Builders of small assembly and test machines need to push, lift or index a part over a short distance, again and again, where an air cylinder can't stop part-way. They need a compact motor-driven linear slide, ready to bolt down, that carries a tool on a moving table. It works lying or upright. If the power fails while it is upright, the load must stay where it is.

Space on these machines is short, above all along the travel. Tool plates are often wider than the table, so nothing on the slide may stand higher than the tool face. The air carries dry dust and small chips, at 0 to 40 °C. A separate controller, matched to the slide, holds all electronics. Motor type and feedback are open.

| Target | Value |
|---|---|
| Stroke | 50 mm |
| Speed | 100 mm/s |
| Thrust at the tool face | 150 N |
| Payload | 6 kg lying, 4 kg upright |
| Repeatability | ±0.02 mm |
| Duty | one double stroke every 2 s, two shifts |
| Length × width × height, without free cables | at most 200 × 125 × 60 mm |
| Mass | at most 1.8 kg |
| Supply | 24 V DC, 4 A |
| Tug on the cables | 50 N, none of it on a connector |
| Tool plate | four M4 on 32 × 20 mm, two 3 mm dowels 32 mm apart; screws enter up to 6 mm |
| Machine bed | six M4 from below, rows 21 mm apart, 50 mm pitch; two 4 mm dowels on the centre line, 75 mm apart, the first 14.5 mm past the first screw pair |
| Volume | 1,500 a year |
| Works cost, without controller | at most €450 |

---

**What the loads ask**

Thrust of 150 N acts at the tool face, above whatever drives the table, so it also tips the table. Upright, 4 kg hangs on the drive as 39 N. At 100 mm/s and one double stroke every 2 s, the slide makes millions of strokes a year, so anything that flexes with the table must stay below its endurance limit.

**Turning a motor into 150 N**

A toothed belt pulling the table directly over a 24-tooth pulley (7.64 mm pitch radius) would ask 150 N × 7.64 mm = 1.15 N m, and so a reducer. A plain lead screw needs none, but an 8 mm one at 50 turns a second rubs at about 1.26 m/s, which is poor for this duty. I take a ball screw, 8 mm with a 2 mm lead.

- Torque: 150 N × 2 mm / 2π = 0.048 N m, or 0.053 with losses. A NEMA 17 stepper gives 0.27 at rest.
- Speed: 100 / 2 = 50 turns a second, 3,000 rpm.
- Resolution: a 1.8° step is 0.01 mm. A 6 mm lead would ease the speed, but full thrust would then take 0.16 of the motor's 0.27 N m, and each step would be 0.03 mm.

The cost aim picks a rolled C10 screw over a ground one, and a closed-loop stepper over a servo motor. A resolver closes the loop; it has no optics to foul and needs no electronics on the slide.

**Where the motor goes**

In line, the body and end cap take 157 mm, and the motor with resolver, brake and hood adds 107 mm: 264 mm before any coupling, against 200. Under the body, two 42 mm sections make 84 mm, against 60. Beside the body it fits. The screw and motor lie 50 mm apart, joined by two 24-tooth pulleys and a 148 mm belt, 6 mm wide, at 1:1. Full thrust puts 0.053 N m / 7.64 mm = 7 N on the belt.

The motor bolts to a 6 mm plate in slots. It slides in 4.5 mm to pass the belt over a rim, and out up to 1 mm for tension.

**Holding a hanging load**

A ball screw runs back under load. Four kilograms ask 39 N × 2 mm / 2π = 0.0124 N m. A spring-applied brake on the motor's rear shaft gives 2 faces × 0.35 × 21 N × 8.2 mm = 0.12 N m, nine times that. Its place behind the motor costs no length, but leaves the belt between brake and load.

**One rail under the screw**

Two size 12 rails side by side need 54 mm for their blocks, where one needs a 28.6 mm channel. That would widen the slide from 112 to about 137 mm, past the limit. Two smaller rails would fit, but add a rail and a second seat to cut parallel. I use one 12 mm rail with a long block. Thrust at the tool face, 23 mm above the screw, tips it with 150 × 23 = 3.5 N m.

**Keeping screw and rail in line**

The rail lies against one wall of a pocket in the base. Floor, pocket and the four dowel holes for the end blocks are cut in one set-up. Each block's bearing seat is bored with its foot, and lies in a 0.06 mm zone. A matched angular-contact pair at the drive end takes thrust and belt pull; a 695 bearing floats at the far end.

The remaining error goes into the nut, which has 0.2 mm of float all round in the table. Its flange screws are tightened last, through two 4.2 mm holes in the far block, when both bearings hold the screw.

**Keeping chips out while the table moves**

Bellows would take length at both ends. I close the slot with a stainless strip, 23.5 mm wide and 0.1 mm thick, held down by magnetic rubber. Two acetal guides lift it 6.7 mm through the table, and the table cover's rim lays it back. At the 25 mm crest radius the stress is 195,000 × 0.1 / 50 = 390 MPa; a 0.2 mm strip would see twice that. The far end has slots and a tail, by which it is drawn tight.

**Materials and processes at 1,500 a year**

A base of about 50 cm³ in steel would add 0.26 kg and use up nearly all the slack in mass, so the structure is aluminium. Base, side covers and table have constant sections: they are cut from extrusions, then milled or drilled. End blocks, motor plate, resolver housing and harness bracket have bores or pockets from several sides, and are milled from 6061.

The five blue covers are moulded in ABS, with draft and thin walls; the table cover and strip guides in acetal, which slides and snaps well; the bumpers in TPU. Clamp plates are laser-cut. The dust strip is slit coil with punched ends. Retainer and spacer are turned.

Rail, screw, bearings, motor, resolver, brake, belt stage and connectors are bought.

**Cables that can be tugged**

Nothing on the table is wired. One cable serves motor and resolver, another the brake. A steel bar presses both 6.2 mm jackets by 0.8 mm onto a bracket on the motor, ahead of the connectors. Three keyed plugs of different sizes can't be crossed. A moulded duct covers them.

**Building and servicing it**

1. Rail, guide block and table go on the base, then the drive housing with its bearings.
2. The screw passes through from the far end. Spacer, locknut, far block, bearing and clip follow, then the far block's dowels from below, its foot screws and the nut's screws.
3. Side covers, motor plate and the finished motor group follow, then pulleys and belt.
4. Guides, strip, table cover, clamps and caps close the body. Connectors are made in the open before hood, duct and belt cover go on.

The motor hides one screw of the side cover next to it, so service goes in from the other side and under the strip.

**Check against the brief**

- Stroke: met, 50 mm, with 2 mm more to each bumper.
- Speed: to be tested. Lifting 4 kg to speed in 0.1 s asks an estimated 0.047 N m, and a stepper on 24 V is weak at 3,000 rpm; if its torque curve falls short, the winding must change.
- Thrust: to be tested. The motor has five times the torque at rest, but whether 150 N is also needed at 100 mm/s must be asked; the guide's moment rating must be confirmed with its supplier.
- Payload: to be tested on the guide, with the real tool's overhang.
- Holding at power failure: met at rest, ninefold. The run-on from full speed is to be tested, and a broken belt would still drop the load. Whether the brake must move to the screw is still to be asked of the buyer; the manual, not yet written, must tell users to run the table down to its bumper, or prop the load, before reaching beneath it.
- Repeatability: to be tested. Counting is incremental, so the slide homes after each start against a soft bumper. That saves a switch but makes home less certain; if it scatters beyond ±0.02 mm, a switch must be added. Play in nut and belt escapes the resolver and must be worked out; too much asks for a preloaded nut.
- Duty: to be tested, for the strip's fatigue and for heat from motor and brake around the ABS hood and duct, in air at 0 to 40 °C. Screw, guide and bearing life must be worked out from load ratings.
- Size: met, 178.9 × 112.6 × 51 mm against 200 × 125 × 60, over screw heads, with the motor slid fully out.
- Nothing above the tool face: met. The highest fixed point, the top cap's screw heads, lies 1.2 mm below it.
- Mass: met by estimate, 1.5 kg against 1.8.
- Supply: to be tested. Two phases at 2 A plus 0.17 A for the brake could make 4.17 A against 4, so the controller must cap its draw.
- Dust and chips: to be tested. The strip sheds dry dirt; it doesn't seal against liquid.
- Cable tug: to be tested at 50 N.
- Tool and bed patterns: met, with M4 on 32 × 20 and 21 × 50 mm, and dowels 32 and 75 mm apart. Their threads are blind and stop a screw after 6 mm.
- Volume: not shown; machining and moulding times must be worked out for 1,500 a year.
- Cost: not costed; that must be done against €450 before release. The rolled screw, the stepper, extrusions, moulded covers and homing without switches serve it.

design.py (build123d, millimetres) builds the pieces and their assembly, and ends with product, the parts list, where each made piece names the folder of its shop programs. Its other words: bodies: what moves as one, the first standing still; joins: how the copies of a body hold; joints: a tree, each at 0 in the pose drawn; stops: copies that meet at the end of a range; couples: gears, screws, belts and cables; cables: drawn only; order: each copy with the way it comes from, and how far; show: about six seconds of the product at work; bends: pressed aside as the other moves; in_place: wound, tied or threaded where it sits; carries: the load of its use; yearly: how many are made in a year; spec: the ratings, loads, sizes and flows of such a product; drives: what moves each axis; tools: tool points with their payload; unit: two parts of one bought reducer or screw; tolerances: datums, sizes and fits that matter, by piece. Part 1 of 3:

FILE: design.py
"""Single-axis ball-screw slider, 2 mm lead, 50 mm stroke, with a folded stepper motor, resolver and brake."""
from collections import namedtuple
from functools import cache
from math import asin, cos, degrees, pi, radians, sin, tan

from build123d import *


# ---- Axes: x across, y along the travel from the belt cover's face, z up
SCREW_Z = 28
MOTOR_Z = 25
CENTRES = 50
BELT_TILT = degrees(asin((SCREW_Z - MOTOR_Z) / CENTRES))
MOTOR_X = CENTRES * cos(radians(BELT_TILT))
LEAD = 2
STROKE, OVERRUN = 50, 2
TABLE_Y, MID_STROKE = 105, 101
HOME = MID_STROKE - STROKE / 2 - TABLE_Y
BODY_FRONT, BODY_BACK = 22, 172
BODY_HALF, NECK_HALF, BODY_TOP = 21, 19, 42
SHOULDER_LOW, SHOULDER_HIGH = 27, 31.5
DRAFT = 1
LEAD_IN = 0.3
PLAY = 0.3  # round moulded, extruded and sawn faces that locate nothing
INSIDE_R = 0.6  # corners in the mouldings

# ---- Holes. kind: drill, ream or tap; head: (diameter, depth) of a counterbore, depth 0 for a countersink; flat: blind, with a flat floor
Holes = namedtuple("Holes", "name at into kind d depth through head flat", defaults=(False, None, False))
PITCH = {2.5: 0.45, 3: 0.5, 4: 0.7}
CLEAR = {2.5: 2.9, 3: 3.4, 4: 4.5}
SINK_M3 = (6.8, 0)  # ISO 10642
RUN_OUT, FLAT_RUN_OUT = 1.3, 1.1  # a blind hole is drilled so much deeper than its thread or seat
WASHER_T = 0.5  # ISO 7089, M2.5 and M3
UP, DOWN, RIGHT, LEFT, BACK, FRONT = (0, 0, 1), (0, 0, -1), (1, 0, 0), (-1, 0, 0), (0, 1, 0), (0, -1, 0)
SIDES = (1, -1)

# ---- Linear guide, size 12 with a long block (MGN12H)
RAIL_W, RAIL_H, RAIL_L, RAIL_PITCH = 12, 8, 110, 25
RAIL_Y, RAIL_Z, RAIL_GRIP = 103, 5.5, 3.5
RAIL_HOLES = [k * RAIL_PITCH for k in range(-2, 3)]
BLOCK_W, BLOCK_STEEL, BLOCK_CAP, BLOCK_SEAL = 27, 32.4, 5.5, 1
BLOCK_LOW, GUIDE_H, BLOCK_TAP = 3, 13, 3.5
BLOCK_HOLES = [(10 * a, 10 * b) for a in SIDES for b in SIDES]

# ---- Base
BASE_L = BODY_BACK - BODY_FRONT
BASE_SETBACK = 0.5  # its drive end stops short of the housing's face, so the motor plate seats on the housing alone
FLOOR_Z, LEDGE_Z, KERB_Z = 8, 6, 14
CHANNEL_HALF, KERB_OUT, SEAT_GAP = 14.3, 18.1, 0.5
CORNER_R = 3.3
SEAT_L, SEAT_R = RAIL_L + 4, 1.8  # the rail's seat is a pocket between the end blocks, which stand on the full floor
HOUSING_FOOT_Y, FAR_FOOT_Y, FOOT_SEAT = 34, 166, 4.3
HOUSING_FEET = [(10 * s, HOUSING_FOOT_Y) for s in SIDES]
FAR_FEET = [(4.5 * s, FAR_FOOT_Y) for s in SIDES]
DOWEL_D, DOWEL_L, DOWEL_SUNK = 3, 8, 4  # ISO 2338
DOWEL_TIGHT, DOWEL_FREE = DOWEL_D - 0.03, DOWEL_D + 0.02  # in the base, and in the end blocks
HOUSING_DOWELS = [(9.4 * s, HOUSING_FOOT_Y - 7.5 * s) for s in SIDES]
FAR_DOWELS = [(10.5 * s, FAR_FOOT_Y - 2.5) for s in SIDES]  # ahead of the screws, so the far block fits one way round only
MOUNT_X, MOUNT_PITCH = 10.5, 50
USER_THREAD = 6  # the user's M4 screws enter base and table so far at most; the holes are blind, so none reaches what slides past
LOCATOR_D, LOCATOR_DEEP, LOCATOR_SLOT, LOCATOR_PLAY = 4, 3.5, 6, 0.04  # a 4 H7 hole and a slot for the machine's ISO 2338 dowels
LOCATOR_Y = [RAIL_Y - BODY_FRONT + 1.5 * RAIL_PITCH * s for s in SIDES]
BASE_LOCATOR = Holes("locating", [(0, LOCATOR_Y[1], 0)], UP, "ream", LOCATOR_D, LOCATOR_DEEP, flat=True)
BASE_RAIL = Holes("rail", [(0, RAIL_Y - BODY_FRONT + y, RAIL_Z) for y in RAIL_HOLES], DOWN, "tap", 3, RAIL_Z, True)
BASE_HOUSING_DOWEL = Holes("housing dowel", [(x, y - BODY_FRONT, FLOOR_Z) for x, y in HOUSING_DOWELS], DOWN, "ream", DOWEL_TIGHT, DOWEL_SUNK)
BASE_FAR_DOWEL = Holes("far dowel", [(x, y - BODY_FRONT, FLOOR_Z) for x, y in FAR_DOWELS], DOWN, "ream", DOWEL_TIGHT, DOWEL_SUNK, True)
# The far block slides on along the screw, so its dowels come from below, through a clearance hole
BASE_DOWEL_WAY = Holes("dowel way", [(x, y - BODY_FRONT, 0) for x, y in FAR_DOWELS], UP, "drill", CLEAR[DOWEL_D], FLOOR_Z - DOWEL_SUNK - RUN_OUT)
BASE_MOUNT = Holes("mounting", [(MOUNT_X * s, MID_STROKE - BODY_FRONT + k * MOUNT_PITCH, 0) for s in SIDES for k in (-1, 0, 1)], UP, "tap", 4, USER_THREAD, flat=True)
BASE_FOOT = Holes("end block", [(x, y - BODY_FRONT, 0) for x, y in HOUSING_FEET + FAR_FEET], UP, "drill", CLEAR[4], FLOOR_Z, True, (7.6, FOOT_SEAT))

# ---- Side covers and dust strip
SIDE_FRONT, SIDE_IN, SIDE_SCREW_IN, SIDE_SCREW_Z = 33, 18.3, 6, 20.5
SIDE_L, SIDE_LOW = BODY_BACK - SIDE_FRONT - 2 * PLAY, LEDGE_Z + PLAY
SIDE_Y = (BODY_BACK + SIDE_FRONT) / 2
SLOT_HALF, REBATE_HALF, ROOF_Z = 9, 12, 39.6
MAGNET_W, MAGNET_T, MAGNET_GROOVE = 1.5, 1, 2
SIDE_HOLES = Holes("screw", [(BODY_HALF, (SIDE_L / 2 + PLAY - SIDE_SCREW_IN) * s, SIDE_SCREW_Z) for s in SIDES], LEFT, "drill", CLEAR[3], BODY_HALF - SIDE_IN, True, SINK_M3)
STRIP_W, STRIP_T = 23.5, 0.1
STRIP_Z = BODY_TOP - STRIP_T
STRIP_TAKE_UP, TAIL_W, TAIL_L = 0.5, 10, 3.5  # its far holes are slots, and a tail behind the body draws out the slack
STRIP_ENDS = (BODY_FRONT + 0.5 - TABLE_Y, BODY_BACK + TAIL_L - TABLE_Y)
TAIL_FROM = BODY_BACK - STRIP_TAKE_UP - 0.1 - TABLE_Y
# The free strip is flat and only springs into the wave: +390 MPa at the crest, -190 at the foot, 0.6 of what slit and deburred hard strip endures
HUMP_HALF, CREST_R, FOOT_R, HUMP_ANGLE, HUMP_SLOPE = 5, 25, 50, 24, 0.5
HUMP_RISE = (CREST_R + FOOT_R + STRIP_T) * (1 - cos(radians(HUMP_ANGLE))) + HUMP_SLOPE * sin(radians(HUMP_ANGLE))
NEAR_X, NEAR_Y, FAR_X, FAR_Y = 7.8, 26.5, 6, 168  # the four cross-head screws
NEAR_PLATE, FAR_PLATE = (STRIP_W, 8, 1.21), (18, 7.6, 1.52)  # both lie straight on the strip
TAPE_W, TAPE_L, TAPE_T, TAPE_FOLD = 7, 83, 0.25, 13
TAPE_Y = {1: 57, -1: 62}

# ---- Table
TABLE_W, TABLE_L, TABLE_Z = 41, 58, 51
PAD_L, PAD_W, PAD_ROW, PAD_PITCH = 30, 7.4, 16, 20
PAD_IN = TABLE_W / 2 - PAD_W
WING_Z, DECK_Z = 42.7, 46
TABLE_FOOT = RAIL_Z + GUIDE_H
CARRIER_L, CARRIER_HALF, CARRIER_TOP, STEM_HALF, STEM_TOP = 44, 14, 35.5, 8.5, 42.3
DATUM_W, DATUM_H = 2.5, 3  # a shoulder squares the table to the block's reference side, the same side as the rail's
CATCH_Z, CATCH_DEEP = 44, 0.7  # rebate for the cover's snap tabs
SHOE_W, SHOE_L, SHOE_Y, SHOE_Z, SHOE_WALL = 11, 12, 13.5, 40.8, 1.3  # strip guides, trapped in pockets
SHOE_CORNERS = (5, 2.5, 2.5, 2.5)  # one wide corner keys a guide in its pocket
GATE_WAY = 4.8  # a notch in each pocket's outer end clears the stub of the guide's gate
USER_DOWEL = 5  # the tool's dowels stop on the floor of their holes
TABLE_TAPS = Holes("table", [(PAD_ROW * a, PAD_PITCH / 2 * b, TABLE_Z) for a in SIDES for b in SIDES], DOWN, "tap", 4, USER_THREAD, flat=True)
TABLE_DOWELS = Holes("dowel", [(PAD_ROW * s, 0, TABLE_Z) for s in SIDES], DOWN, "ream", 3, USER_DOWEL)
TABLE_BOLTS = Holes("block screw", [(x, y, DECK_Z) for x, y in BLOCK_HOLES], DOWN, "drill", CLEAR[3], DECK_Z - TABLE_FOOT, True, (6, DECK_Z - CARRIER_TOP))
LID_W, LID_R, LID_CROWN, LID_END, LID_WALL, LID_RIB = 40, 5, 50.5, 45, 1.2, 9
SNAP_X, SNAP_W, SNAP_T, SNAP_BARB, SNAP_RAMP = 15.7, 3, 0.9, 0.5, 0.35  # the ramp lets an end go at about 40 N
SNAP_Z = CATCH_Z - SNAP_RAMP - 0.05

# ---- Ball screw 8 x 2 with a compact flanged nut, its bearings and end blocks
SCREW_D, SCREW_ROOT, BALL_D, JOURNAL_D, SHAFT_D, FLAT_R = 8, 6.6, 1.6, 6, 5, 2
SCREW_COLLAR = (8.5, 4)  # shrunk on over the thread's end and ground with the journal; a 706 asks a shoulder of 8
CLIP_GROOVE, SCREW_TAIL = (4, 0.75), 2.5  # DIN 6799
NUT_D, NUT_L, FLANGE_D, FLANGE_H, FLANGE_T, NUT_PCD = 14, 18, 27, 18, 4, 21
NUT_BORE, NUT_BORE_L, SCREW_WAY = NUT_D + 0.4, NUT_L + 1, 9
TABLE_NUT = Holes("nut", [(NUT_PCD / 2 * s, CARRIER_L / 2, SCREW_Z) for s in SIDES], FRONT, "tap", 3, 7)
FIXED_BEARING, FAR_BEARING, MOTOR_BEARING, REAR_BEARING = (6, 17, 6), (5, 13, 4), (5, 16, 5), (8, 16, 5)
BEARING_Y = 25
THRUST_Y = BEARING_Y + 2 * FIXED_BEARING[2]
FAR_BEARING_Y = BODY_BACK - FAR_BEARING[2]
BUMPER_D, BUMPER_H, BUMPER_PLUG, BUMPER_BORE, BUMPER_BARB = 14.5, 6, 4.2, 8.8, 0.35  # a crash at full speed squeezes it 1.7 with 700 N
LIP_D, LIP_T = 11, 2.5  # the lip that a bumper stands on and snaps behind
HOUSING_BACK = TABLE_Y + HOME - OVERRUN - CARRIER_L / 2 - BUMPER_H
FAR_FRONT = TABLE_Y + HOME + STROKE + OVERRUN + CARRIER_L / 2 + FLANGE_T + BUMPER_H
HOUSING_L, HEAD_L, FAR_L = HOUSING_BACK - BODY_FRONT, SIDE_FRONT - BODY_FRONT, BODY_BACK - FAR_FRONT
SPIGOT_D, SPIGOT_H, SHOULDER_BORE = 20, 1.5, 14
SPIGOT_R = SPIGOT_D / 2 - 0.03
RING_D, RING_PITCH, RING_THREAD, RING_NOSE, RING_SLOT = 20, 1, 5, 16.6, (2.5, 1.2)
RING_L, RING_BORE = HOUSING_BACK - THRUST_Y, FAR_BEARING[1]
RING_TAP, RING_DRILL = 6.6, 8.4
LOCKNUT_H, LOCKNUT_PITCH, LOCKNUT_THREAD = 5.2, 0.75, 7.5
SPACER_D, SPACER_BORE = 9, 6.1
PLATE_BOLTS = [(13 * a, SCREW_Z + 7.5 * b) for a in SIDES for b in SIDES]
HOUSING_PLATE = Holes("motor plate", [(x, 0, z) for x, z in PLATE_BOLTS], BACK, "tap", 3, 7)
FOOT_TAP, DOWEL_SEAT = 8, DOWEL_L - DOWEL_SUNK + 0.5
HOUSING_FOOT = [
    Holes("foot", [(x, y - BODY_FRONT, FLOOR_Z) for x, y in HOUSING_FEET], UP, "tap", 4, FOOT_TAP),
    Holes("dowel", [(x, y - BODY_FRONT, FLOOR_Z) for x, y in HOUSING_DOWELS], UP, "ream", DOWEL_FREE, DOWEL_SEAT)]
FAR_FOOT = [
    Holes("foot", [(x, y - FAR_FRONT, FLOOR_Z) for x, y in FAR_FEET], UP, "tap", 4, FOOT_TAP),
    Holes("dowel", [(x, y - FAR_FRONT, FLOOR_Z) for x, y in FAR_DOWELS], UP, "ream", DOWEL_FREE, DOWEL_SEAT)]
SEAT_POSITION = 0.06  # the zone for each bearing seat's axis, from its block's foot and dowel holes
HOUSING_CROSS = [
    Holes("cap", [(NEAR_X * s, NEAR_Y - BODY_FRONT, STRIP_Z) for s in SIDES], DOWN, "tap", 3, 5.6),
    *[Holes("side cover", [(SIDE_IN * s, HEAD_L + SIDE_SCREW_IN, SIDE_SCREW_Z)], (-s, 0, 0), "tap", 3, 6) for s in SIDES]]
END_SCREWS = Holes("end cap", [(11.5 * s, FAR_L, 32.5) for s in SIDES], FRONT, "tap", 2.5, 5)
# A straight driver reaches the nut's flange screws through the far block, once both bearings hold the screw
DRIVER_WAY = Holes("driver", [(x, FAR_L, z) for x, y, z in TABLE_NUT.at], FRONT, "drill", 4.2, FAR_L, True)
FAR_CROSS = [
    Holes("cap", [(FAR_X * s, FAR_Y - FAR_FRONT, STRIP_Z) for s in SIDES], DOWN, "tap", 3, 5.2),
    *[Holes("side cover", [(SIDE_IN * s, FAR_L - SIDE_SCREW_IN, SIDE_SCREW_Z)], (-s, 0, 0), "tap", 3, 6) for s in SIDES]]

# ---- Belt stage, 2GT, 1:1
TEETH, BELT_PITCH, BELT_W, BELT_BACK, TOOTH_H, CORD_DEPTH = 24, 2, 6, 0.65, 0.75, 0.254
PULLEY_R = TEETH * BELT_PITCH / (2 * pi) - CORD_DEPTH
HUB_D, HUB_L, RIM_D, RIM_T, TEETH_W = 14, 5, 18, 0.8, 7
PULLEY_Y, PULLEY_L = 2.8, HUB_L + TEETH_W + 2 * RIM_T
LOCKNUT_Y = PULLEY_Y + PULLEY_L
SPACER_L = BEARING_Y - LOCKNUT_Y - LOCKNUT_H

# ---- Motor, NEMA 17 flange
FRAME, BELL_CHAMFER, STACK_D = 42, 4.5, 50
FRONT_BELL, STACK, REAR_BELL = 8.5, 22, 22
MOTOR_L = FRONT_BELL + STACK + REAR_BELL
MOTOR_BACK = BODY_FRONT + MOTOR_L
BOLT_HALF, PILOT_D, PILOT_H, FLANGE_TAP, REAR_TAP = 15.5, 22, 2, 4.5, 6.5
MOTOR_BOLTS = [(BOLT_HALF * a, BOLT_HALF * b) for a in SIDES for b in SIDES]
LUG_OUT, LUG_L, LUG_W, LUG_BLEND = 23.5, 12.5, 35, 4
ROTOR_D, WINDING_D, POLE_W, POLES = 22, 35, 3.5, 8
MOTOR_BEARINGS = (0.5, 36)  # from the flange
SENSOR_SEAT, SENSOR_FLAT = 6, 2.6  # the rear shaft steps 8, 6, 5: a shoulder each for resolver and brake hub; its flat lies over a rotor tooth

# ---- Resolver, its housing and the brake
CAN_W, CAN_H, CAN_L, CAN_R, CAN_RELIEF = 36, 41, 19, 3, 4
RESOLVER_D, RESOLVER_AT, RESOLVER_L, RESOLVER_BORE = 26, 4, 6, 13
COIL_ROOM, SHAFT_WAY = (21, 12.5), 7
LEAD_WAY, WINDOW_DEEP, GROOVE_DEEP, GROOVE_FROM = 7, 8.5, 6, 7.5
CAN_BOLTS = Holes("motor screw", [(14 * s, 16.5 * s, 0) for s in SIDES], UP, "drill", CLEAR[3], CAN_L - CAN_RELIEF, True)
CAN_HOOD = Holes("hood", [(15 * s, -17 * s, CAN_L) for s in SIDES], DOWN, "tap", 2.5, 6.5)
# One pin along the stator's seat keys both the stator and the motor's spigot; the paired controller stores what is left of the phase error
KEY_D, KEY_L, KEY_SUNK, KEY_AT = 2.5, 14, 0.2, (0, -RESOLVER_D / 2, 0)
CAN_KEY = Holes("key pin", [KEY_AT], UP, "ream", KEY_D - 0.02, KEY_L + KEY_SUNK)
BRAKE_D, MAGNET_L, AIR_GAP, ARMATURE_T, DISC_D, DISC_T, END_PLATE_T = 30, 18.8, 0.2, 2, 20, 2, 2
BRAKE_L = MAGNET_L + AIR_GAP + ARMATURE_T + DISC_T + END_PLATE_T
BRAKE_Y = MOTOR_BACK + CAN_L
BRAKE_PCD, BRAKE_COIL, SPRING_D, SPRING_WIRE, SPRING_POCKET, BRAKE_HUB = 25, (11, 19, 14), 3, 0.45, 8, (12, 9.5)
BRAKE_BOLTS, BRAKE_SPRINGS = ([(BRAKE_PCD / 2 * cos(radians(a)), BRAKE_PCD / 2 * sin(radians(a))) for a in range(first, 360, 120)] for first in (60, 0))
CAN_BRAKE = Holes("brake", [(x, y, CAN_L) for x, y in BRAKE_BOLTS], DOWN, "tap", 2.5, 5.8)
# The friction disc floats on a square hub. It is drawn released, with half of the air gap on each side.
# Without power three springs (10 active coils, free length 11, 7 N each) pinch it: 2 faces x 0.35 x 21 N x 8.2 mm = 0.12 N m.
ARMATURE_Y = BRAKE_Y + MAGNET_L
DISC_Y = ARMATURE_Y + ARMATURE_T + AIR_GAP / 2
HUB_SQUARE, HUB_SQUARE_L, HUB_PLAY, HUB_AHEAD, HUB_SCREW_AT = 8, 3.5, 0.05, 0.4, 7
HUB_Y = DISC_Y - HUB_AHEAD

# ---- Belt cover and motor plate
CASE_LEFT, CASE_RIGHT, CASE_H, CASE_R, WALL = -23.5, 73.7, 49, 1.3, 1.8
CASE_W, CASE_X, CASE_TOP = CASE_RIGHT - CASE_LEFT, (CASE_LEFT + CASE_RIGHT) / 2, MOTOR_Z + CASE_H / 2
TAB_W, TAB_L = 5.5, 2.5
CASE_SCREW_Y, CASE_SCREW_Z, SPOT_D, SPOT_DEEP = 18.5, 15, 6.4, 0.2
PLATE_T, PLATE_R = 6, 3
SLACKEN, TENSION = 4.5, 1  # the motor slides in until the belt passes a pulley's rim, and out to tension it
SLIDE_X, SLIDE_L = MOTOR_X + (TENSION - SLACKEN) / 2, SLACKEN + TENSION
PLATE_W, PLATE_H = CASE_W - 2 * WALL - 0.24, CASE_H - 2 * WALL - 0.6
PLATE_Y, PILOT_SLOT = BODY_FRONT - PLATE_T, PILOT_D + 0.1
PLATE_SINKS = Holes("housing screw", [(x, 0, z) for x, z in PLATE_BOLTS], BACK, "drill", CLEAR[3], PLATE_T, True, SINK_M3)
PLATE_ENDS = [Holes("belt cover", [(CASE_X + PLATE_W / 2 * s, CASE_SCREW_Y - PLATE_Y, CASE_SCREW_Z)], (-s, 0, 0), "tap", 2.5, 5.5) for s in SIDES]

# ---- Top cap at the drive end
CAP_HALF, CAP_L, CAP_FLAT, CAP_NOSE, CAP_LOW, CAP_R = 22.3, 19.5, 8.5, 43.6, 30.5, 2.5
CAP_WELL = (7.2, 2.1)
CAP_FOOT, CAP_SEAT, CAP_SCREW_Y = BODY_TOP + NEAR_PLATE[2], CASE_TOP - CAP_WELL[1], NEAR_Y - BODY_FRONT

# ---- End cap, y from the far clamp's screws: a lens between two ears
LENS_HALF, LENS_FRONT, LENS_BACK, WAIST_FRONT, WAIST_BACK, LENS_TOP = 17.5, -7, 10.5, -1.5, 5.3, 44.2
EAR_IN, EAR_OUT, EAR_FRONT, EAR_BACK, EAR_TOP, EAR_R = 15, 23.1, -3.5, 9.5, 44.4, 3.2
EAR_SLOPE = ((20.3, EAR_TOP), (24, 36))
END_LOW, END_WALL, END_PAD = 4, 1.5, 11
END_WINDOW = (18.4, 10.4, 4.2)  # the strip's clamp and its screws stand free in it
NICHE_W, NICHE_Y = SPOT_D + 0.2, BODY_BACK - FAR_Y + END_WALL + 0.1  # two niches in its back take its own screws
NICHE_LOW = END_SCREWS.at[0][2] - NICHE_W / 2

# ---- Motor hood and cable duct, about the motor's axis
HOOD_L, HOOD_HALF, HOOD_OUT, HOOD_WALL, HOOD_GAP = 21.5, 24.5, 26.4, 2.5, 0.2
BARREL_D, BARREL_L = 38.5, 33.5
DUCT_HALF, DUCT_IN, DUCT_OUT, DUCT_R = 17.5, 24.5, 36, 7
DUCT_FALL, DUCT_FADE = 2.3, 2.3  # it sinks along its own length, and again along the hood
DUCT_Y = 23
DUCT_L = MOTOR_BACK - DUCT_Y
LINER_HALF, LINER_OUT, LINER_R, LINER_WALL, LINER_L, COLLAR_L = 12.3, 31.6, 4, 1.2, 37, 6
MOUTH_RIB, MOUTH_FROM = 9, 27
DUCT_SCREWS = [(8 * s, DUCT_L - LUG_L / 2) for s in SIDES]
DUCT_SEAT = LUG_OUT + WALL

# ---- Harness bracket on the motor's side, with the duct's axes: it grips both cables and carries two sockets
BRACKET_W, BRACKET_L, BRACKET_T, BRACKET_TOP = 23.2, 29, 3, 32.2
BRACKET_Z = FRAME / 2 + BRACKET_T
CABLE_D, CABLE_OFF, CORE_D, LEAD_D = 6.2, 3.3, 1.2, 2.5
GRIP_Y, GRIP_X, GRIP_SQUEEZE, GRIP_BAR = 12, 9, 0.8, (BRACKET_W, 6, 2.28)
GRIP_Z = BRACKET_Z + CABLE_D - GRIP_SQUEEZE
CABLE_OUT, BAR_TOP = (BRACKET_Z + GRIP_Z) / 2, GRIP_Z + GRIP_BAR[2]
JACKET_END = DUCT_Y + GRIP_Y + GRIP_BAR[1] / 2
BRACKET_BOLTS = Holes("motor screw", [(8.5 * s, 2.8, BRACKET_Z) for s in SIDES], DOWN, "drill", CLEAR[3], BRACKET_T, True)
BRACKET_TAPS = Holes("clamp", [(GRIP_X * s, GRIP_Y, GRIP_Z) for s in SIDES], DOWN, "tap", 2.5, GRIP_Z - FRAME / 2, True)
BAR_TAP = Holes("duct", [(0, 0, GRIP_BAR[2])], DOWN, "tap", 2.5, GRIP_BAR[2], True)
MOUTH_SEAT = BAR_TOP + 2.2  # a third screw holds the duct's mouth to the steel bar: a tug of 50 N puts 68 N on it
DUCT_BOSSES = [*[(x, y, LUG_OUT, DUCT_SEAT) for x, y in DUCT_SCREWS], (0, GRIP_Y, BAR_TOP, MOUTH_SEAT)]
# Three sizes of keyed plug, so that none fits another's socket. at and size: out from the motor's axis, and down
Plug = namedtuple("Plug", "at size")
MOTOR_PLUG, RESOLVER_PLUG, COIL_PLUG = Plug((28.2, -8.5), (7.6, 6)), Plug((27.7, -1), (6.4, 5.4)), Plug((27.7, 6.5), (6.4, 3.9))
SOCKET_L, PLUG_L, SHROUD, PLUG_KEY = 7, 4, 0.7, 1.2
SOCKET_Y = MOTOR_BACK - LUG_L - SOCKET_L
PANEL_FROM, PANEL_T, PANEL_NOSE, PANEL_R, PANEL_BARB = -5, 2, 5, 1.25, 0.4
PANEL_Y = DUCT_Y + BRACKET_L - PANEL_T + PANEL_NOSE

# ---- Plug boot: distance from its neck, width, height, corner radius
BOOT = [(0, 9.6, 9.6, 4.5), (10, 9.6, 9.6, 4.5), (15, 10.4, 11.5, 4.5), (20, 12, 15, 4.5), (25, 13.5, 18.5, 4.5), (30, 14.5, 21, 4.5),
        (35, 14.9, 23, 4.5), (40, 15, 23.6, 4.5)]
CUFF_FROM, CUFF, CUFF_BLEND = 38.8, (52, 18, 27, 4.5), 1.4
BOOT_WALL, PLUG_AT = 1.2, 40.5


# ---- Helpers
def lean(depth, angle=DRAFT):
    return depth * tan(radians(angle))


def across(y):
    """The section plane at y, with sketch axes x and z."""
    return Plane.XZ.offset(-y)


def both(half):
    """A symmetric outline from its right half."""
    return half + [(-p[0], *p[1:]) for p in reversed(half)]


def oblong(x, y, w, h, r):
    """r: one radius, or a list of four."""
    radii = r if isinstance(r, list) else [r] * 4
    return [(x + a * w / 2, y + b * h / 2, r) for (a, b), r in zip(((1, -1), (1, 1), (-1, 1), (-1, -1)), radii)]


def outline(points, plane=Plane.XY):
    """A sketch through corners (u, v) or (u, v, radius)."""
    if sum(a[0] * b[1] - b[0] * a[1] for a, b in zip(points, points[1:] + points[:1])) < 0:
        points = points[::-1]
    with BuildSketch(plane) as s:
        Polygon(*[p[:2] for p in points], align=None)
        for u, v, r in (p for p in points if len(p) > 2 and p[2]):
            fillet(s.vertices().sort_by_distance((u, v, 0))[0], r)
    return s.sketch


def prism(points, y0, y1, mode=Mode.ADD):
    extrude(outline(points, across(y0)), y1 - y0, dir=BACK, mode=mode)


def turned(points, plane=Plane.XY, mode=Mode.ADD):
    """Revolves corners (radius, height) about the plane's normal."""
    side = Plane(plane.origin, x_dir=plane.x_dir, z_dir=-plane.y_dir)
    revolve(outline(points, side), Axis(plane.origin, plane.z_dir), mode=mode)


def tube(d, bore, z0, z1, plane=Plane.XY, mode=Mode.ADD):
    turned([(bore / 2, z0), (d / 2, z0), (d / 2, z1), (bore / 2, z1)], plane, mode)


def seat(d, depth, at, into, lead=LEAD_IN):
    """A flat-bottomed bore with a lead-in."""
    turned([(0, 0), (d / 2 + lead, 0), (d / 2, lead), (d / 2, depth), (0, depth)], Plane(at, z_dir=into), Mode.SUBTRACT)


def pilot(h):
    """The drill that goes before the tap or reamer."""
    return h.d - PITCH[h.d] if h.kind == "tap" else round(h.d - 0.2, 1) if h.kind == "ream" else h.d


def mouth(h):
    """The diameter of a hole's countersink or lead-in."""
    return h.head[0] if h.head else h.d + 0.4


def drill(*sets):
    for h in sets:
        r, top, core = h.d / 2, mouth(h) / 2, pilot(h) / 2
        start = [(top, h.head[1]), (r, h.head[1])] if h.head and h.head[1] else [(r, top - r)]
        floor, point = (h.depth + FLAT_RUN_OUT, 0) if h.flat else (h.depth + RUN_OUT, 0.6 * core)
        end = [(0, h.depth)] if h.through else [(core, h.depth), (core, floor), (0, floor + point)]
        for at in h.at:
            turned([(0, 0), (top, 0), *start, (r, h.depth), *end], Plane(at, z_dir=h.into), Mode.SUBTRACT)


def post(x, y, d, z0, z1, mode=Mode.ADD):
    """A moulded boss or cored hole, d across at z0 and wider by its draft at z1."""
    turned([(0, z0), (d / 2, z0), (d / 2 + lean(abs(z1 - z0)), z1), (0, z1)], Plane((x, y, 0)), mode)


def rib(x, y, w, h, z0, z1, r=0, mode=Mode.ADD, plane=Plane.XY, angle=DRAFT):
    """A moulded rib, box or pocket, w x h at z0 and smaller by its draft at z1."""
    less = lean(abs(z1 - z0), angle)
    loft([outline(oblong(x, y, w - 2 * k, h - 2 * k, r), plane.offset(z)) for z, k in ((z0, 0), (z1, less))], ruled=True, mode=mode)


def slab(x, y, w, h, z0, z1, r=0, mode=Mode.ADD):
    extrude(outline(oblong(x, y, w, h, r), Plane.XY.offset(z0)), z1 - z0, dir=UP, mode=mode)


# ---- Body
def base_section(stock=0):
    """stock: what the extrusion carries on the faces that are milled."""
    return both([(BODY_HALF, -stock), (BODY_HALF, LEDGE_Z, 0.4), (KERB_OUT, LEDGE_Z), (KERB_OUT, KERB_Z, 0.4),
                 (CHANNEL_HALF, KERB_Z, CORNER_R), (CHANNEL_HALF, FLOOR_Z + stock)])


RAIL_SEAT = oblong(SEAT_GAP / 2, RAIL_Y - BODY_FRONT, RAIL_W + SEAT_GAP, SEAT_L, SEAT_R)  # its left wall is the rail's shoulder


def make_base():
    with BuildPart() as p:
        prism(base_section(), BASE_SETBACK, BASE_L)
        extrude(outline(RAIL_SEAT, Plane.XY.offset(RAIL_Z)), FLOOR_Z - RAIL_Z, mode=Mode.SUBTRACT)
        drill(BASE_RAIL, BASE_HOUSING_DOWEL, BASE_FAR_DOWEL, BASE_DOWEL_WAY, BASE_MOUNT, BASE_FOOT, BASE_LOCATOR)
        with BuildSketch():
            with Locations((0, LOCATOR_Y[0])):
                SlotOverall(LOCATOR_SLOT, LOCATOR_D + LOCATOR_PLAY, rotation=90)
        extrude(amount=LOCATOR_DEEP, mode=Mode.SUBTRACT)
    return p.part


def side_section():
    groove, floor, inner = REBATE_HALF - MAGNET_GROOVE, STRIP_Z - MAGNET_T, NECK_HALF - WALL
    return [(SIDE_IN, SIDE_LOW, 0.4), (BODY_HALF, SIDE_LOW, 0.4), (BODY_HALF, SHOULDER_LOW, 1), (NECK_HALF, SHOULDER_HIGH, 1),
            (NECK_HALF, BODY_TOP, 2), (REBATE_HALF, BODY_TOP), (REBATE_HALF, floor), (groove, floor), (groove, STRIP_Z - 0.1),
            (SLOT_HALF, STRIP_Z - 0.1, 0.4), (SLOT_HALF, ROOF_Z, 0.4), (inner, ROOF_Z, 1), (inner, SHOULDER_HIGH - 1, 1), (SIDE_IN, SHOULDER_LOW + 1, 1)]


def make_side_cover():
    with BuildPart() as p:
        prism(side_section(), -SIDE_L / 2, SIDE_L / 2)
        drill(SIDE_HOLES)
    return p.part


BLOCK_FOOT = [(CHANNEL_HALF - 0.15, FLOOR_Z, 0.5), (CHANNEL_HALF - 0.15, KERB_Z + 0.2, CORNER_R)]
# An end block's section inside the side covers
TENON = both(BLOCK_FOOT + [(SIDE_IN, KERB_Z + 0.2, 0.5), (SIDE_IN, SHOULDER_LOW - 1, 1), (16.8, SHOULDER_HIGH - 2, CORNER_R), (16.8, 36, 1),
                           (SLOT_HALF - 0.2, 36, CORNER_R), (SLOT_HALF - 0.2, STRIP_Z, 0.5)])
HEAD = both(BLOCK_FOOT + [(BODY_HALF, KERB_Z + 0.2, 0.5), (BODY_HALF, SHOULDER_LOW, 1), (NECK_HALF, SHOULDER_HIGH, CORNER_R), (NECK_HALF, STRIP_Z, 2)])


def make_drive_housing():
    back, r = (0, HOUSING_L, SCREW_Z), SPIGOT_R
    with BuildPart() as p:
        prism(HEAD, 0, HEAD_L)
        prism(TENON, HEAD_L, HOUSING_L)
        turned([(0, 0), (r, 0), (r, SPIGOT_H - LEAD_IN), (r - LEAD_IN, SPIGOT_H), (0, SPIGOT_H)], Plane((0, 0, SCREW_Z), z_dir=FRONT))
        seat(RING_D, RING_TAP, back, FRONT)
        seat(RING_D - RING_PITCH, RING_DRILL, back, FRONT)
        seat(FIXED_BEARING[1], HOUSING_BACK - RING_DRILL - BEARING_Y, (0, HOUSING_L - RING_DRILL, SCREW_Z), FRONT)  # 17 H7
        seat(SHOULDER_BORE, HOUSING_L, (0, -SPIGOT_H, SCREW_Z), BACK)
        drill(HOUSING_PLATE, *HOUSING_FOOT, *HOUSING_CROSS)
    return p.part


def make_far_block():
    with BuildPart() as p:
        prism(TENON, 0, FAR_L)
        seat(FAR_BEARING[1], FAR_L - LIP_T, (0, FAR_L, SCREW_Z), FRONT)  # 13 H7, in which the bearing floats
        seat(LIP_D, LIP_T, (0, 0, SCREW_Z), BACK)
        drill(END_SCREWS, DRIVER_WAY, *FAR_FOOT, *FAR_CROSS)
    return p.part


RING_CHAMFER = 0.7


def make_retainer():
    r, nose, bore, lip = RING_D / 2, RING_NOSE / 2, RING_BORE / 2, LIP_D / 2
    with BuildPart() as p:
        turned([(lip, LEAD_IN), (lip + LEAD_IN, 0), (r - RING_CHAMFER, 0), (r, RING_CHAMFER), (r, RING_THREAD - RING_CHAMFER),
                (r - RING_CHAMFER, RING_THREAD), (nose, RING_THREAD), (nose, RING_L - LEAD_IN), (nose - LEAD_IN, RING_L),
                (bore, RING_L), (bore, LIP_T), (lip, LIP_T)])
        slab(0, 0, RING_D + 2, RING_SLOT[0], 0, RING_SLOT[1], mode=Mode.SUBTRACT)  # for a peg spanner
    return p.part


def make_spacer():
    with BuildPart() as p:
        tube(SPACER_D, SPACER_BORE, 0, SPACER_L)
    return p.part


def bumper_bore():
    with BuildPart() as p:
        post(0, 0, BUMPER_BORE, -BUMPER_PLUG, BUMPER_H)
    return p.part


def make_bumper():
    neck, bore = LIP_D / 2, bumper_bore()
    with BuildPart() as p:
        turned([(0, -BUMPER_PLUG), (neck - 0.2, -BUMPER_PLUG), (neck + BUMPER_BARB, -LIP_T - BUMPER_BARB), (neck, -LIP_T), (neck, 0),
                (BUMPER_D / 2, 0), (BUMPER_D / 2 - lean(BUMPER_H), BUMPER_H, 0.6), (0, BUMPER_H)])
        add(bore, mode=Mode.SUBTRACT)
    return p.part


def make_motor_plate():
    with BuildPart() as p:
        prism(oblong(CASE_X, MOTOR_Z, PLATE_W, PLATE_H, PLATE_R), 0, PLATE_T)
        with BuildSketch(across(0)):  # NEMA 17, slotted to tension the belt
            with Locations((SLIDE_X, MOTOR_Z)):
                SlotCenterToCenter(SLIDE_L, PILOT_SLOT)
                with Locations(*MOTOR_BOLTS):
                    SlotCenterToCenter(SLIDE_L, CLEAR[3])
        extrude(amount=-PLATE_T, mode=Mode.SUBTRACT)
        rear = p.faces().sort_by(Axis.Y)[-1]
        chamfer(rear.inner_wires().sort_by(SortBy.LENGTH)[-1].edges(), LEAD_IN)
        seat(SPIGOT_D, PLATE_T, (0, PLATE_T, SCREW_Z), FRONT)
        drill(PLATE_SINKS, *PLATE_ENDS)
    return p.part


# ---- Table and dust seal
def table_section(stock=0):
    body = both([(CARRIER_HALF, TABLE_FOOT - stock), (CARRIER_HALF, CARRIER_TOP + 0.3, 0.5), (STEM_HALF, CARRIER_TOP + 0.3, 1), (STEM_HALF, WING_Z, 0.5),
                 (TABLE_W / 2, WING_Z, 0.4), (TABLE_W / 2, TABLE_Z + stock), (PAD_IN - stock, TABLE_Z + stock), (PAD_IN - stock, DECK_Z + stock)])
    face, back, low, lead = stock - BLOCK_W / 2, -BLOCK_W / 2 - DATUM_W, TABLE_FOOT - DATUM_H - stock, 0.5 + 2 * stock
    shoulder = [(-CARRIER_HALF, TABLE_FOOT + 4, 1), (back, TABLE_FOOT + 2, 1), (back, low), (face - lead, low), (face, low + lead), (face, TABLE_FOOT - stock)]
    return body[:-1] + shoulder


def shoe_pocket(side):
    return [(x * side, y * side, r) for x, y, r in oblong(0, SHOE_Y, SHOE_W + 0.2, SHOE_L + 0.2, [r + 0.1 for r in SHOE_CORNERS])]


def make_table():
    wide, end = TABLE_W + 2, (CARRIER_L - PAD_L) / 2
    with BuildPart() as p:
        prism(table_section(), -CARRIER_L / 2, CARRIER_L / 2)
        for s in SIDES:
            slab(0, (PAD_L + end) / 2 * s, wide, end, STEM_TOP, TABLE_Z, mode=Mode.SUBTRACT)
            slab(0, PAD_L / 2 * s, wide, 2 * CATCH_DEEP, STEM_TOP, CATCH_Z, mode=Mode.SUBTRACT)
            extrude(outline(shoe_pocket(s), Plane.XY.offset(SHOE_Z)), TABLE_Z - SHOE_Z, mode=Mode.SUBTRACT)
            slab(0, (PAD_L + end) / 2 * s, GATE_WAY, end, SHOE_Z, STEM_TOP, mode=Mode.SUBTRACT)
        seat(NUT_BORE, NUT_BORE_L, (0, CARRIER_L / 2, SCREW_Z), FRONT)  # the nut centres on the screw before it is tightened
        seat(SCREW_WAY, CARRIER_L, (0, -CARRIER_L / 2, SCREW_Z), BACK)
        drill(TABLE_TAPS, TABLE_DOWELS, TABLE_BOLTS, TABLE_NUT)
    return p.part


def lid_form(inset=0):
    """The table cover's arched outside, or the room in it."""
    with BuildPart() as p:
        rib(0, 0, LID_W - 2 * inset, TABLE_L - 2 * inset, WING_Z, TABLE_Z, LID_R - inset)
        arch = ((TABLE_L / 2) ** 2 + (LID_CROWN - LID_END) ** 2) / (2 * (LID_CROWN - LID_END))
        with BuildSketch(Plane.YZ):
            with Locations((0, LID_CROWN - arch)):
                Circle(arch - inset)
        extrude(amount=LID_W, both=True, mode=Mode.INTERSECT)
        fillet(p.faces().sort_by(Axis.Z)[-1].edges(), INSIDE_R if inset else 0.9)
    return p.part


def lid_notches(low=WING_Z):
    """Room for the two pads, with a slit on each side of the snap tabs."""
    with BuildPart() as p:
        for a in SIDES:
            slab((PAD_IN + 4.9) * a, 0, 10, PAD_L + 0.2, low, TABLE_Z)
            for b in SIDES:
                slab(SNAP_X * a + (SNAP_W + 1.1) / 2 * b, 0, 1.1, PAD_L + 0.2 + 2 * SNAP_T, low, TABLE_Z)
    return p.part


def make_table_cover():
    outside, room, notches = lid_form(), lid_form(LID_WALL), lid_notches()
    face = PAD_L / 2 + 0.1
    with BuildPart() as p:
        add(outside)
        for s in SIDES:  # level ribs beside the pads
            slab((LID_RIB + PAD_IN) / 2 * s, 0, PAD_IN - LID_RIB, 2 * face, LID_END, LID_CROWN + 0.05)
        add(room, mode=Mode.SUBTRACT)
        for s in SIDES:
            slab((REBATE_HALF + PAD_IN) / 2 * s, 0, PAD_IN - REBATE_HALF, PAD_L - 2, DECK_Z, LID_CROWN - 1)  # feet on the deck
        add(notches, mode=Mode.SUBTRACT)
        hook = [(face + SNAP_T, WING_Z), (face + SNAP_T, 48.5), (face, 48.5), (face, SNAP_Z + SNAP_RAMP), (face - SNAP_BARB, SNAP_Z),
                (face - SNAP_BARB, SNAP_Z - 0.1), (face, WING_Z)]
        for a in SIDES:
            for b in SIDES:
                extrude(outline([(y * b, z) for y, z in hook], Plane.YZ.offset(SNAP_X * a)), SNAP_W / 2, both=True)
    return p.part


def shoe_form(inset=0):
    """The strip guide's outside, curved like the strip above it, or the room in it."""
    top, crest = STRIP_Z + HUMP_RISE - SHOE_Z - 0.02, HUMP_HALF - SHOE_Y
    with BuildPart() as p:
        rib(0, 0, SHOE_W - 2 * inset, SHOE_L - 2 * inset, 0, top + 1, [r - inset for r in SHOE_CORNERS])
        with BuildSketch(Plane.YZ):
            with Locations((crest, top - CREST_R)):
                Circle(CREST_R - inset)
        extrude(amount=SHOE_W, both=True, mode=Mode.INTERSECT)
        fillet(p.faces().sort_by(Axis.Z)[-1].edges(), INSIDE_R)
    return p.part


def make_strip_guide():
    outside, room = shoe_form(), shoe_form(SHOE_WALL)
    with BuildPart() as p:
        add(outside)
        add(room, mode=Mode.SUBTRACT)
    return p.part


STRIP_HOLES = [(NEAR_X * s, NEAR_Y - TABLE_Y) for s in SIDES]
STRIP_SLOTS = [(FAR_X * s, FAR_Y - TABLE_Y) for s in SIDES]
TAIL_CUT = both([(TAIL_W / 2, STRIP_ENDS[1], 1.5), (TAIL_W / 2, TAIL_FROM, 1), (STRIP_W / 2 + 1, TAIL_FROM, 0.3), (STRIP_W / 2 + 1, STRIP_ENDS[1] + 3, 0.3)])


def make_dust_strip():
    with BuildPart() as p:
        with BuildSketch(Plane.YZ):
            with BuildLine():
                for z, foot_r, crest_r in ((0, FOOT_R + STRIP_T, CREST_R), (STRIP_T, FOOT_R, CREST_R + STRIP_T)):
                    Line((-HUMP_HALF, z + HUMP_RISE), (HUMP_HALF, z + HUMP_RISE))
                    for s, end in zip((-1, 1), STRIP_ENDS):
                        crest = JernArc((HUMP_HALF * s, z + HUMP_RISE), (s, 0), crest_r, -HUMP_ANGLE * s)
                        slope = Line(crest @ 1, crest @ 1 + (crest % 1) * HUMP_SLOPE)
                        foot = JernArc(slope @ 1, slope % 1, foot_r, HUMP_ANGLE * s)
                        Line(foot @ 1, (end, z))
                for end in STRIP_ENDS:
                    Line((end, 0), (end, STRIP_T))
            make_face()
        extrude(amount=STRIP_W / 2, both=True)
        with Locations(*STRIP_HOLES):
            Hole(CLEAR[3] / 2)
        with BuildSketch():
            with Locations(*STRIP_SLOTS):
                SlotCenterToCenter(2 * STRIP_TAKE_UP, CLEAR[3], rotation=90)
        extrude(amount=STRIP_T, mode=Mode.SUBTRACT)
        extrude(outline(TAIL_CUT), STRIP_T, mode=Mode.SUBTRACT)
    return p.part


def clamp_plate(size, r, hole_x, hole_d, *taps):
    with BuildPart() as p:
        with BuildSketch():
            RectangleRounded(size[0], size[1], r)
            with GridLocations(2 * hole_x, 0, 2, 1):
                Circle(hole_d / 2, mode=Mode.SUBTRACT)
        extrude(amount=size[2])
        drill(*taps)
    return p.part


NEAR_CLAMP = (NEAR_PLATE, 1.5, NEAR_X, CLEAR[3])
FAR_CLAMP = (FAR_PLATE, 3.5, FAR_X, CLEAR[3])
CABLE_CLAMP = (GRIP_BAR, 1.5, GRIP_X, CLEAR[2.5], BAR_TAP)


def make_near_clamp():
    return clamp_plate(*NEAR_CLAMP)


def make_far_clamp():
    return clamp_plate(*FAR_CLAMP)


def make_cable_clamp():
    return clamp_plate(*CABLE_CLAMP)


# ---- Blue mouldings. Each form is the outside, or with an inset the room in it.
def case_form(inset=0):
    with BuildPart() as p:
        rib(CASE_X, MOTOR_Z, CASE_W - 2 * inset, CASE_H - 2 * inset, -BODY_FRONT, -inset, plane=Plane.XZ)
        fillet(p.edges().filter_by_position(Axis.Y, -1, BODY_FRONT - 1), INSIDE_R if inset else CASE_R)
    return p.part


def case_screw_hole(side):
    x = CASE_X + (CASE_W / 2 - SPOT_DEEP) * side
    with BuildPart() as p:
        turned([(0, -WALL), (CLEAR[2.5] / 2, -WALL), (CLEAR[2.5] / 2, 0), (SPOT_D / 2, 0), (SPOT_D / 2, 1), (0, 1)],
               Plane((x, CASE_SCREW_Y, CASE_SCREW_Z), z_dir=(side, 0, 0)))
    return p.part


def make_belt_cover():
    outside, room, holes = case_form(), case_form(WALL), [case_screw_hole(s) for s in SIDES]
    with BuildPart() as p:
        add(outside)
        add(room, mode=Mode.SUBTRACT)
        for x in (0, MOTOR_X):
            prism(oblong(x, CASE_TOP - WALL / 2, TAB_W, WALL, 0), BODY_FRONT, BODY_FRONT + TAB_L)
            for s in SIDES:  # ribs that stop on the motor plate
                rib(x, MOTOR_Z + (CASE_H / 2 - 2.8) * s, 1.2, 3.4, -1, -PLATE_Y, plane=Plane.XZ, angle=0.5)
        add(holes, mode=Mode.SUBTRACT)
    return p.part


def cap_form(inset=0):
    """The room is open toward the motor plate."""
    front = -2 * inset
    with BuildPart() as p:
        loft([outline(both([(CAP_HALF - k, front + k), (CAP_HALF - k, CAP_L - k, CAP_R - inset)]), Plane.XY.offset(z))
              for z, k in ((CAP_LOW, inset), (CASE_TOP - inset, inset + lean(CASE_TOP - CAP_LOW, 0.6)))], ruled=True)
        slope = [(CAP_FLAT, CASE_TOP - inset), (CAP_L, CAP_NOSE - inset), (CAP_L, CASE_TOP - inset)]
        extrude(outline(slope, Plane.YZ), CAP_HALF, both=True, mode=Mode.SUBTRACT)
        fillet(p.edges().filter_by(Axis.X).group_by(Axis.Z)[-1].sort_by(Axis.Y)[-1], 3 - inset)
        crown = p.edges().group_by(Axis.Z)[-1].sort_by(Axis.X)
        fillet([crown[0], crown[-1]], INSIDE_R if inset else 0.5)
    return p.part


def body_way(y0, y1, low, pad=0):
    """The opening by which a cap straddles the body. pad: half the width that bears on the strip."""
    foot, neck, top = BODY_HALF + PLAY, NECK_HALF + PLAY, BODY_TOP + PLAY
    half = [(foot + lean(SHOULDER_LOW), 0), (foot, SHOULDER_LOW + 0.2), (neck + lean(10), SHOULDER_HIGH), (neck, top, 1.8)]
    with BuildPart() as p:
        prism(both(half + [(pad + PLAY, top), (pad, BODY_TOP)] if pad else half), y0, y1)
        split(bisect_by=Plane.XY.offset(low))
    return p.part


def cap_wells():
    with BuildPart() as p:
        for s in SIDES:
            post(NEAR_X * s, CAP_SCREW_Y, CAP_WELL[0], CAP_SEAT, CASE_TOP)
            post(NEAR_X * s, CAP_SCREW_Y, CLEAR[3], CAP_FOOT, CAP_SEAT)
    return p.part


def make_top_cap():
    outside, room, way, wells = cap_form(), cap_form(WALL), body_way(CAP_FLAT, CAP_L + 1, CAP_LOW), cap_wells()
    with BuildPart() as p:
        add(outside)
        add([room, way], mode=Mode.SUBTRACT)
        for s in SIDES:  # screw wells, on bosses that press the clamp plate
            post(NEAR_X * s, CAP_SCREW_Y, CAP_WELL[0] + 2.4, CAP_SEAT - 1.5, CASE_TOP - 1)
            post(NEAR_X * s, CAP_SCREW_Y, 6.6, CAP_FOOT, CAP_SEAT)
        add(outside, mode=Mode.INTERSECT)
        add(wells, mode=Mode.SUBTRACT)
        slab(0, 0, TAB_W + 0.3, 2 * TAB_L + 0.3, CASE_TOP - WALL, CASE_TOP, mode=Mode.SUBTRACT)  # for the belt cover's tab
    return p.part


def lens(inset, z):
    with BuildSketch(Plane.XY.offset(z)) as s:
        with BuildLine():
            front = ThreePointArc((-LENS_HALF, WAIST_FRONT + inset), (0, LENS_FRONT + inset), (LENS_HALF, WAIST_FRONT + inset))
            back = ThreePointArc((LENS_HALF, WAIST_BACK - inset), (0, LENS_BACK - inset), (-LENS_HALF, WAIST_BACK - inset))
            Line(front @ 1, back @ 0)
            Line(back @ 1, front @ 0)
        make_face()
    return s.sketch


def ear_form(inset=0):
    front, (high, low) = EAR_FRONT + inset, EAR_SLOPE
    with BuildPart() as p:
        loft([outline([(EAR_IN + k, front + k - inset), (EAR_OUT - k, front + k - inset), (EAR_OUT - k, EAR_BACK - k, EAR_R - inset),
                       (EAR_IN + k, EAR_BACK - k, EAR_R - inset)], Plane.XY.offset(z))
              for z, k in ((END_LOW, inset), (EAR_TOP + 1, inset + lean(EAR_TOP - END_LOW, 0.6)))], ruled=True)
        top = BODY_TOP if inset else EAR_TOP
        prism([(0, 0), (low[0] - inset, 0), (low[0] - inset, low[1]), (high[0] - inset / 2, top, 3 - inset), (0, top)], 2 * EAR_FRONT, 2 * EAR_BACK, Mode.INTERSECT)
        mirror(about=Plane.YZ)
    return p.part


def end_form(inset=0):
    ears, less = ear_form(inset), lean(LENS_TOP - END_LOW, 0.6)
    way = body_way(LENS_FRONT - 2, BODY_BACK - FAR_Y + PLAY, END_LOW, END_PAD)
    with BuildPart() as p:
        loft([lens(inset - less, END_LOW), lens(inset, BODY_TOP if inset else LENS_TOP)], ruled=True)
        if inset:
            add(way)
        else:
            fillet(p.faces().sort_by(Axis.Z)[-1].edges(), 0.8)
        add(ears)
        for x, y, z in END_SCREWS.at if inset else []:  # the niches' backs bear on the far block
            rib(x, BODY_BACK - FAR_Y + 4, NICHE_W + 2 * END_WALL, 8, BODY_TOP + PLAY, NICHE_LOW - END_WALL, INSIDE_R, Mode.SUBTRACT, angle=0.55)
    return p.part


def end_niches():
    with BuildPart() as p:
        for x, y, z in END_SCREWS.at:
            rib(x, (BODY_TOP + NICHE_LOW) / 2, NICHE_W, BODY_TOP - NICHE_LOW, -LENS_BACK - 1, -NICHE_Y, 1.5, plane=Plane.XZ)
            tube(CLEAR[2.5], 0, 0, NICHE_Y - BODY_BACK + FAR_Y, Plane((x, NICHE_Y, z), z_dir=FRONT))
    return p.part

def make_end_cap():
    outside, room, niches = end_form(), end_form(END_WALL), end_niches()
    with BuildPart() as p:
        add(outside)
        add([room, niches], mode=Mode.SUBTRACT)
        slab(0, 0, *END_WINDOW[:2], BODY_TOP, LENS_TOP, END_WINDOW[2], Mode.SUBTRACT)
    return p.part


def hood_section(inset, less, fade):
    """Flush with the motor on the body's side; the duct runs on along the other side and fades."""
    k = inset + less
    left, right, top = -FRAME / 2 + k, HOOD_OUT - k, HOOD_HALF - 1.15 * inset - less
    cut, duct = 4.2 - 0.7 * inset, DUCT_HALF - k - fade / 2
    half = [(DUCT_OUT - DUCT_FALL - k - fade, duct, DUCT_R - inset - fade), (right, duct), (right, top - cut, 1), (right - cut, top, 1), (left + cut, top, 1), (left, top - cut, 1)]
    return half + [(x, -y, *r) for x, y, *r in reversed(half)]


def hood_form(inset=0):
    shoulder, end, r = HOOD_L - inset, HOOD_L + BARREL_L - inset, BARREL_D / 2 - inset
    with BuildPart() as p:
        loft([outline(hood_section(inset, 0, 0), Plane.XY.offset(HOOD_GAP)),
              outline(hood_section(inset, lean(shoulder), DUCT_FADE), Plane.XY.offset(shoulder))], ruled=True)
        turned([(0, shoulder), (r, shoulder), (r - lean(BARREL_L, 0.9), end, 0.8), (0, end)])
    return p.part


def make_motor_hood():
    outside, room = hood_form(), hood_form(HOOD_WALL)
    with BuildPart() as p:
        add(outside)
        add(room, mode=Mode.SUBTRACT)
        for x, y, z in CAN_HOOD.at:
            post(x, y, CLEAR[2.5], z, HOOD_L, Mode.SUBTRACT)
    return p.part


def arch(half, top, r, low):
    """A drafted arch section, open toward the motor."""
    return both([(half, low), (half - lean(top - low, 0.6), top, r)])


def duct_run(inset, low, mode=Mode.ADD):
    ends = ((0, DUCT_OUT), (DUCT_L, DUCT_OUT - DUCT_FALL))
    loft([outline(arch(DUCT_HALF - inset, top - inset, DUCT_R - inset, low), across(y)) for y, top in ends], ruled=True, mode=mode)


def duct_room():
    """What lies inside the duct's shell and the collar at its mouth."""
    with BuildPart() as p:
        duct_run(WALL, FRAME / 2)
        rib(0, COLLAR_L + DUCT_L / 2, 3 * DUCT_HALF, DUCT_L, FRAME / 2, DUCT_OUT, mode=Mode.INTERSECT)
        prism(arch(LINER_HALF, LINER_OUT, LINER_R, FRAME / 2), 0, COLLAR_L + 1)
    return p.part


def duct_pockets():
    """Three pockets that core out the collar from the mouth."""
    deep = COLLAR_L - WALL
    with BuildPart() as p:
        loft([outline(arch(DUCT_HALF - k, DUCT_OUT - k, DUCT_R - k, MOUTH_FROM + k - LINER_WALL), across(y))
              for y, k in ((0, LINER_WALL), (deep, LINER_WALL + lean(deep)))], ruled=True)
        loft([outline(arch(LINER_HALF + k, LINER_OUT + k, LINER_R + k, DUCT_IN), across(y))
              for y, k in ((0, LINER_WALL), (deep, LINER_WALL + lean(deep)))], ruled=True, mode=Mode.SUBTRACT)
        for s in SIDES:
            rib(MOUTH_RIB * s, LINER_OUT, LINER_WALL, 10, -deep, 0, mode=Mode.SUBTRACT, plane=Plane.XZ)
    return p.part


def duct_wells():
    with BuildPart() as p:
        for x, y, foot, floor in DUCT_BOSSES:
            post(x, y, SPOT_D, floor, DUCT_OUT)
            post(x, y, CLEAR[2.5], foot, floor)
    return p.part


def duct_fittings():
    """Inner walls that reach down to the motor on each side of the harness bracket, and the screw bosses."""
    with BuildPart() as p:
        for s in SIDES:
            rib((LINER_HALF + 0.45) * s, LINER_L / 2 - 1, LINER_WALL + 0.6, LINER_L + 2, DUCT_OUT, FRAME / 2 + PLAY, angle=0.7)
        for x, y, foot, _ in DUCT_BOSSES:
            post(x, y, SPOT_D + 2.6, foot, DUCT_OUT)
        duct_run(WALL / 2, FRAME / 2, Mode.INTERSECT)
    return p.part


def make_cable_duct():
    room, fittings, pockets, wells = duct_room(), duct_fittings(), duct_pockets(), duct_wells()
    with BuildPart() as p:
        duct_run(0, DUCT_IN)
        rib(0, 0, 3 * DUCT_HALF, 2 * DUCT_L - 0.1, DUCT_IN, DUCT_OUT + 1, mode=Mode.INTERSECT, angle=0.6)
        add(room, mode=Mode.SUBTRACT)
        add(fittings)
        add([pockets, wells], mode=Mode.SUBTRACT)
    return p.part


# ---- Harness bracket
PANEL_WINDOWS = [oblong(down, out, h + 0.1, w + 0.1, PANEL_R) for (out, down), (w, h) in (RESOLVER_PLUG, COIL_PLUG)]


def make_harness_bracket():
    half = BRACKET_W / 2
    with BuildPart() as p:
        slab(0, BRACKET_L / 2, BRACKET_W, BRACKET_L, FRAME / 2, BRACKET_Z)
        for s in SIDES:  # posts, on which the bar stops
            slab((CABLE_OFF + half / 2) * s, GRIP_Y, half - 2 * CABLE_OFF, GRIP_BAR[1], BRACKET_Z, GRIP_Z)
        slab((PANEL_FROM + half) / 2, BRACKET_L - PANEL_T / 2, half - PANEL_FROM, PANEL_T, BRACKET_Z, BRACKET_TOP)
        for window in PANEL_WINDOWS:
            prism(window, BRACKET_L - PANEL_T, BRACKET_L, Mode.SUBTRACT)
        drill(BRACKET_BOLTS, BRACKET_TAPS)
    return p.part


# ---- Resolver housing, which also carries the brake and the hood
CAN_RELIEFS = [oblong(x + CORNER_R * s, y + CORNER_R * s, 4 * CORNER_R, 4 * CORNER_R, CORNER_R) for (x, y, z), s in zip(CAN_BOLTS.at, SIDES)]
CAN_WAY = oblong(GROOVE_FROM + 9, 0, 18, LEAD_WAY, CORNER_R)


def make_resolver_housing():
    with BuildPart() as p:
        slab(0, 0, CAN_W, CAN_H, 0, CAN_L, CAN_R)
        seat(RESOLVER_D, RESOLVER_AT + RESOLVER_L, (0, 0, 0), UP)  # 26 H7
        tube(COIL_ROOM[0], 0, 0, COIL_ROOM[1], mode=Mode.SUBTRACT)
        tube(SHAFT_WAY, 0, 0, CAN_L, mode=Mode.SUBTRACT)
        extrude(outline(CAN_WAY), WINDOW_DEEP, mode=Mode.SUBTRACT)  # resolver leads
        extrude(outline(CAN_WAY, Plane.XY.offset(CAN_L)), -GROOVE_DEEP, mode=Mode.SUBTRACT)  # brake leads
        for relief in CAN_RELIEFS:
            extrude(outline(relief, Plane.XY.offset(CAN_L)), -CAN_RELIEF, mode=Mode.SUBTRACT)
        drill(CAN_BOLTS, CAN_HOOD, CAN_BRAKE, CAN_KEY)
    return p.part


# ---- Bought units: linear guide
def rail_section(play=0):
    half = RAIL_W / 2 + play
    return both([(half, 0), (half, 4.8 - play), (half - 1, 5.8), (half, 6.8 + play), (half, RAIL_H + play)])


def make_rail():
    with BuildPart() as p:
        prism(rail_section(), -RAIL_L / 2, RAIL_L / 2)
        with Locations(*[(0, y, RAIL_H) for y in RAIL_HOLES]):
            CounterBoreHole(1.75, 3, RAIL_H - RAIL_GRIP)
    return p.part


def saddle(length, less):
    prism(both([(BLOCK_W / 2 - less, BLOCK_LOW), (BLOCK_W / 2 - less, GUIDE_H - less, 0.5)]), -length / 2, length / 2)
    prism(rail_section(0.05), -length, length, Mode.SUBTRACT)


def make_guide_block():
    with BuildPart() as p:
        saddle(BLOCK_STEEL, 0)
        with Locations(*[(x, y, GUIDE_H) for x, y in BLOCK_HOLES]):
            Hole(1.5, BLOCK_TAP)
    return p.part


def make_guide_end_cap():
    with BuildPart() as p:
        saddle(BLOCK_CAP, 0.3)
    return p.part


def make_guide_seal():
    with BuildPart() as p:
        saddle(BLOCK_SEAL, 0.5)
    return p.part


# ---- Bought units: ball screw, bearings, belt stage
def flats(z0, z1):
    """Two flats at right angles, for set screws."""
    slab(FLAT_R + 1, 0, 2, SHAFT_D, z0, z1, mode=Mode.SUBTRACT)
    slab(0, -FLAT_R - 1, SHAFT_D, 2, z0, z1, mode=Mode.SUBTRACT)
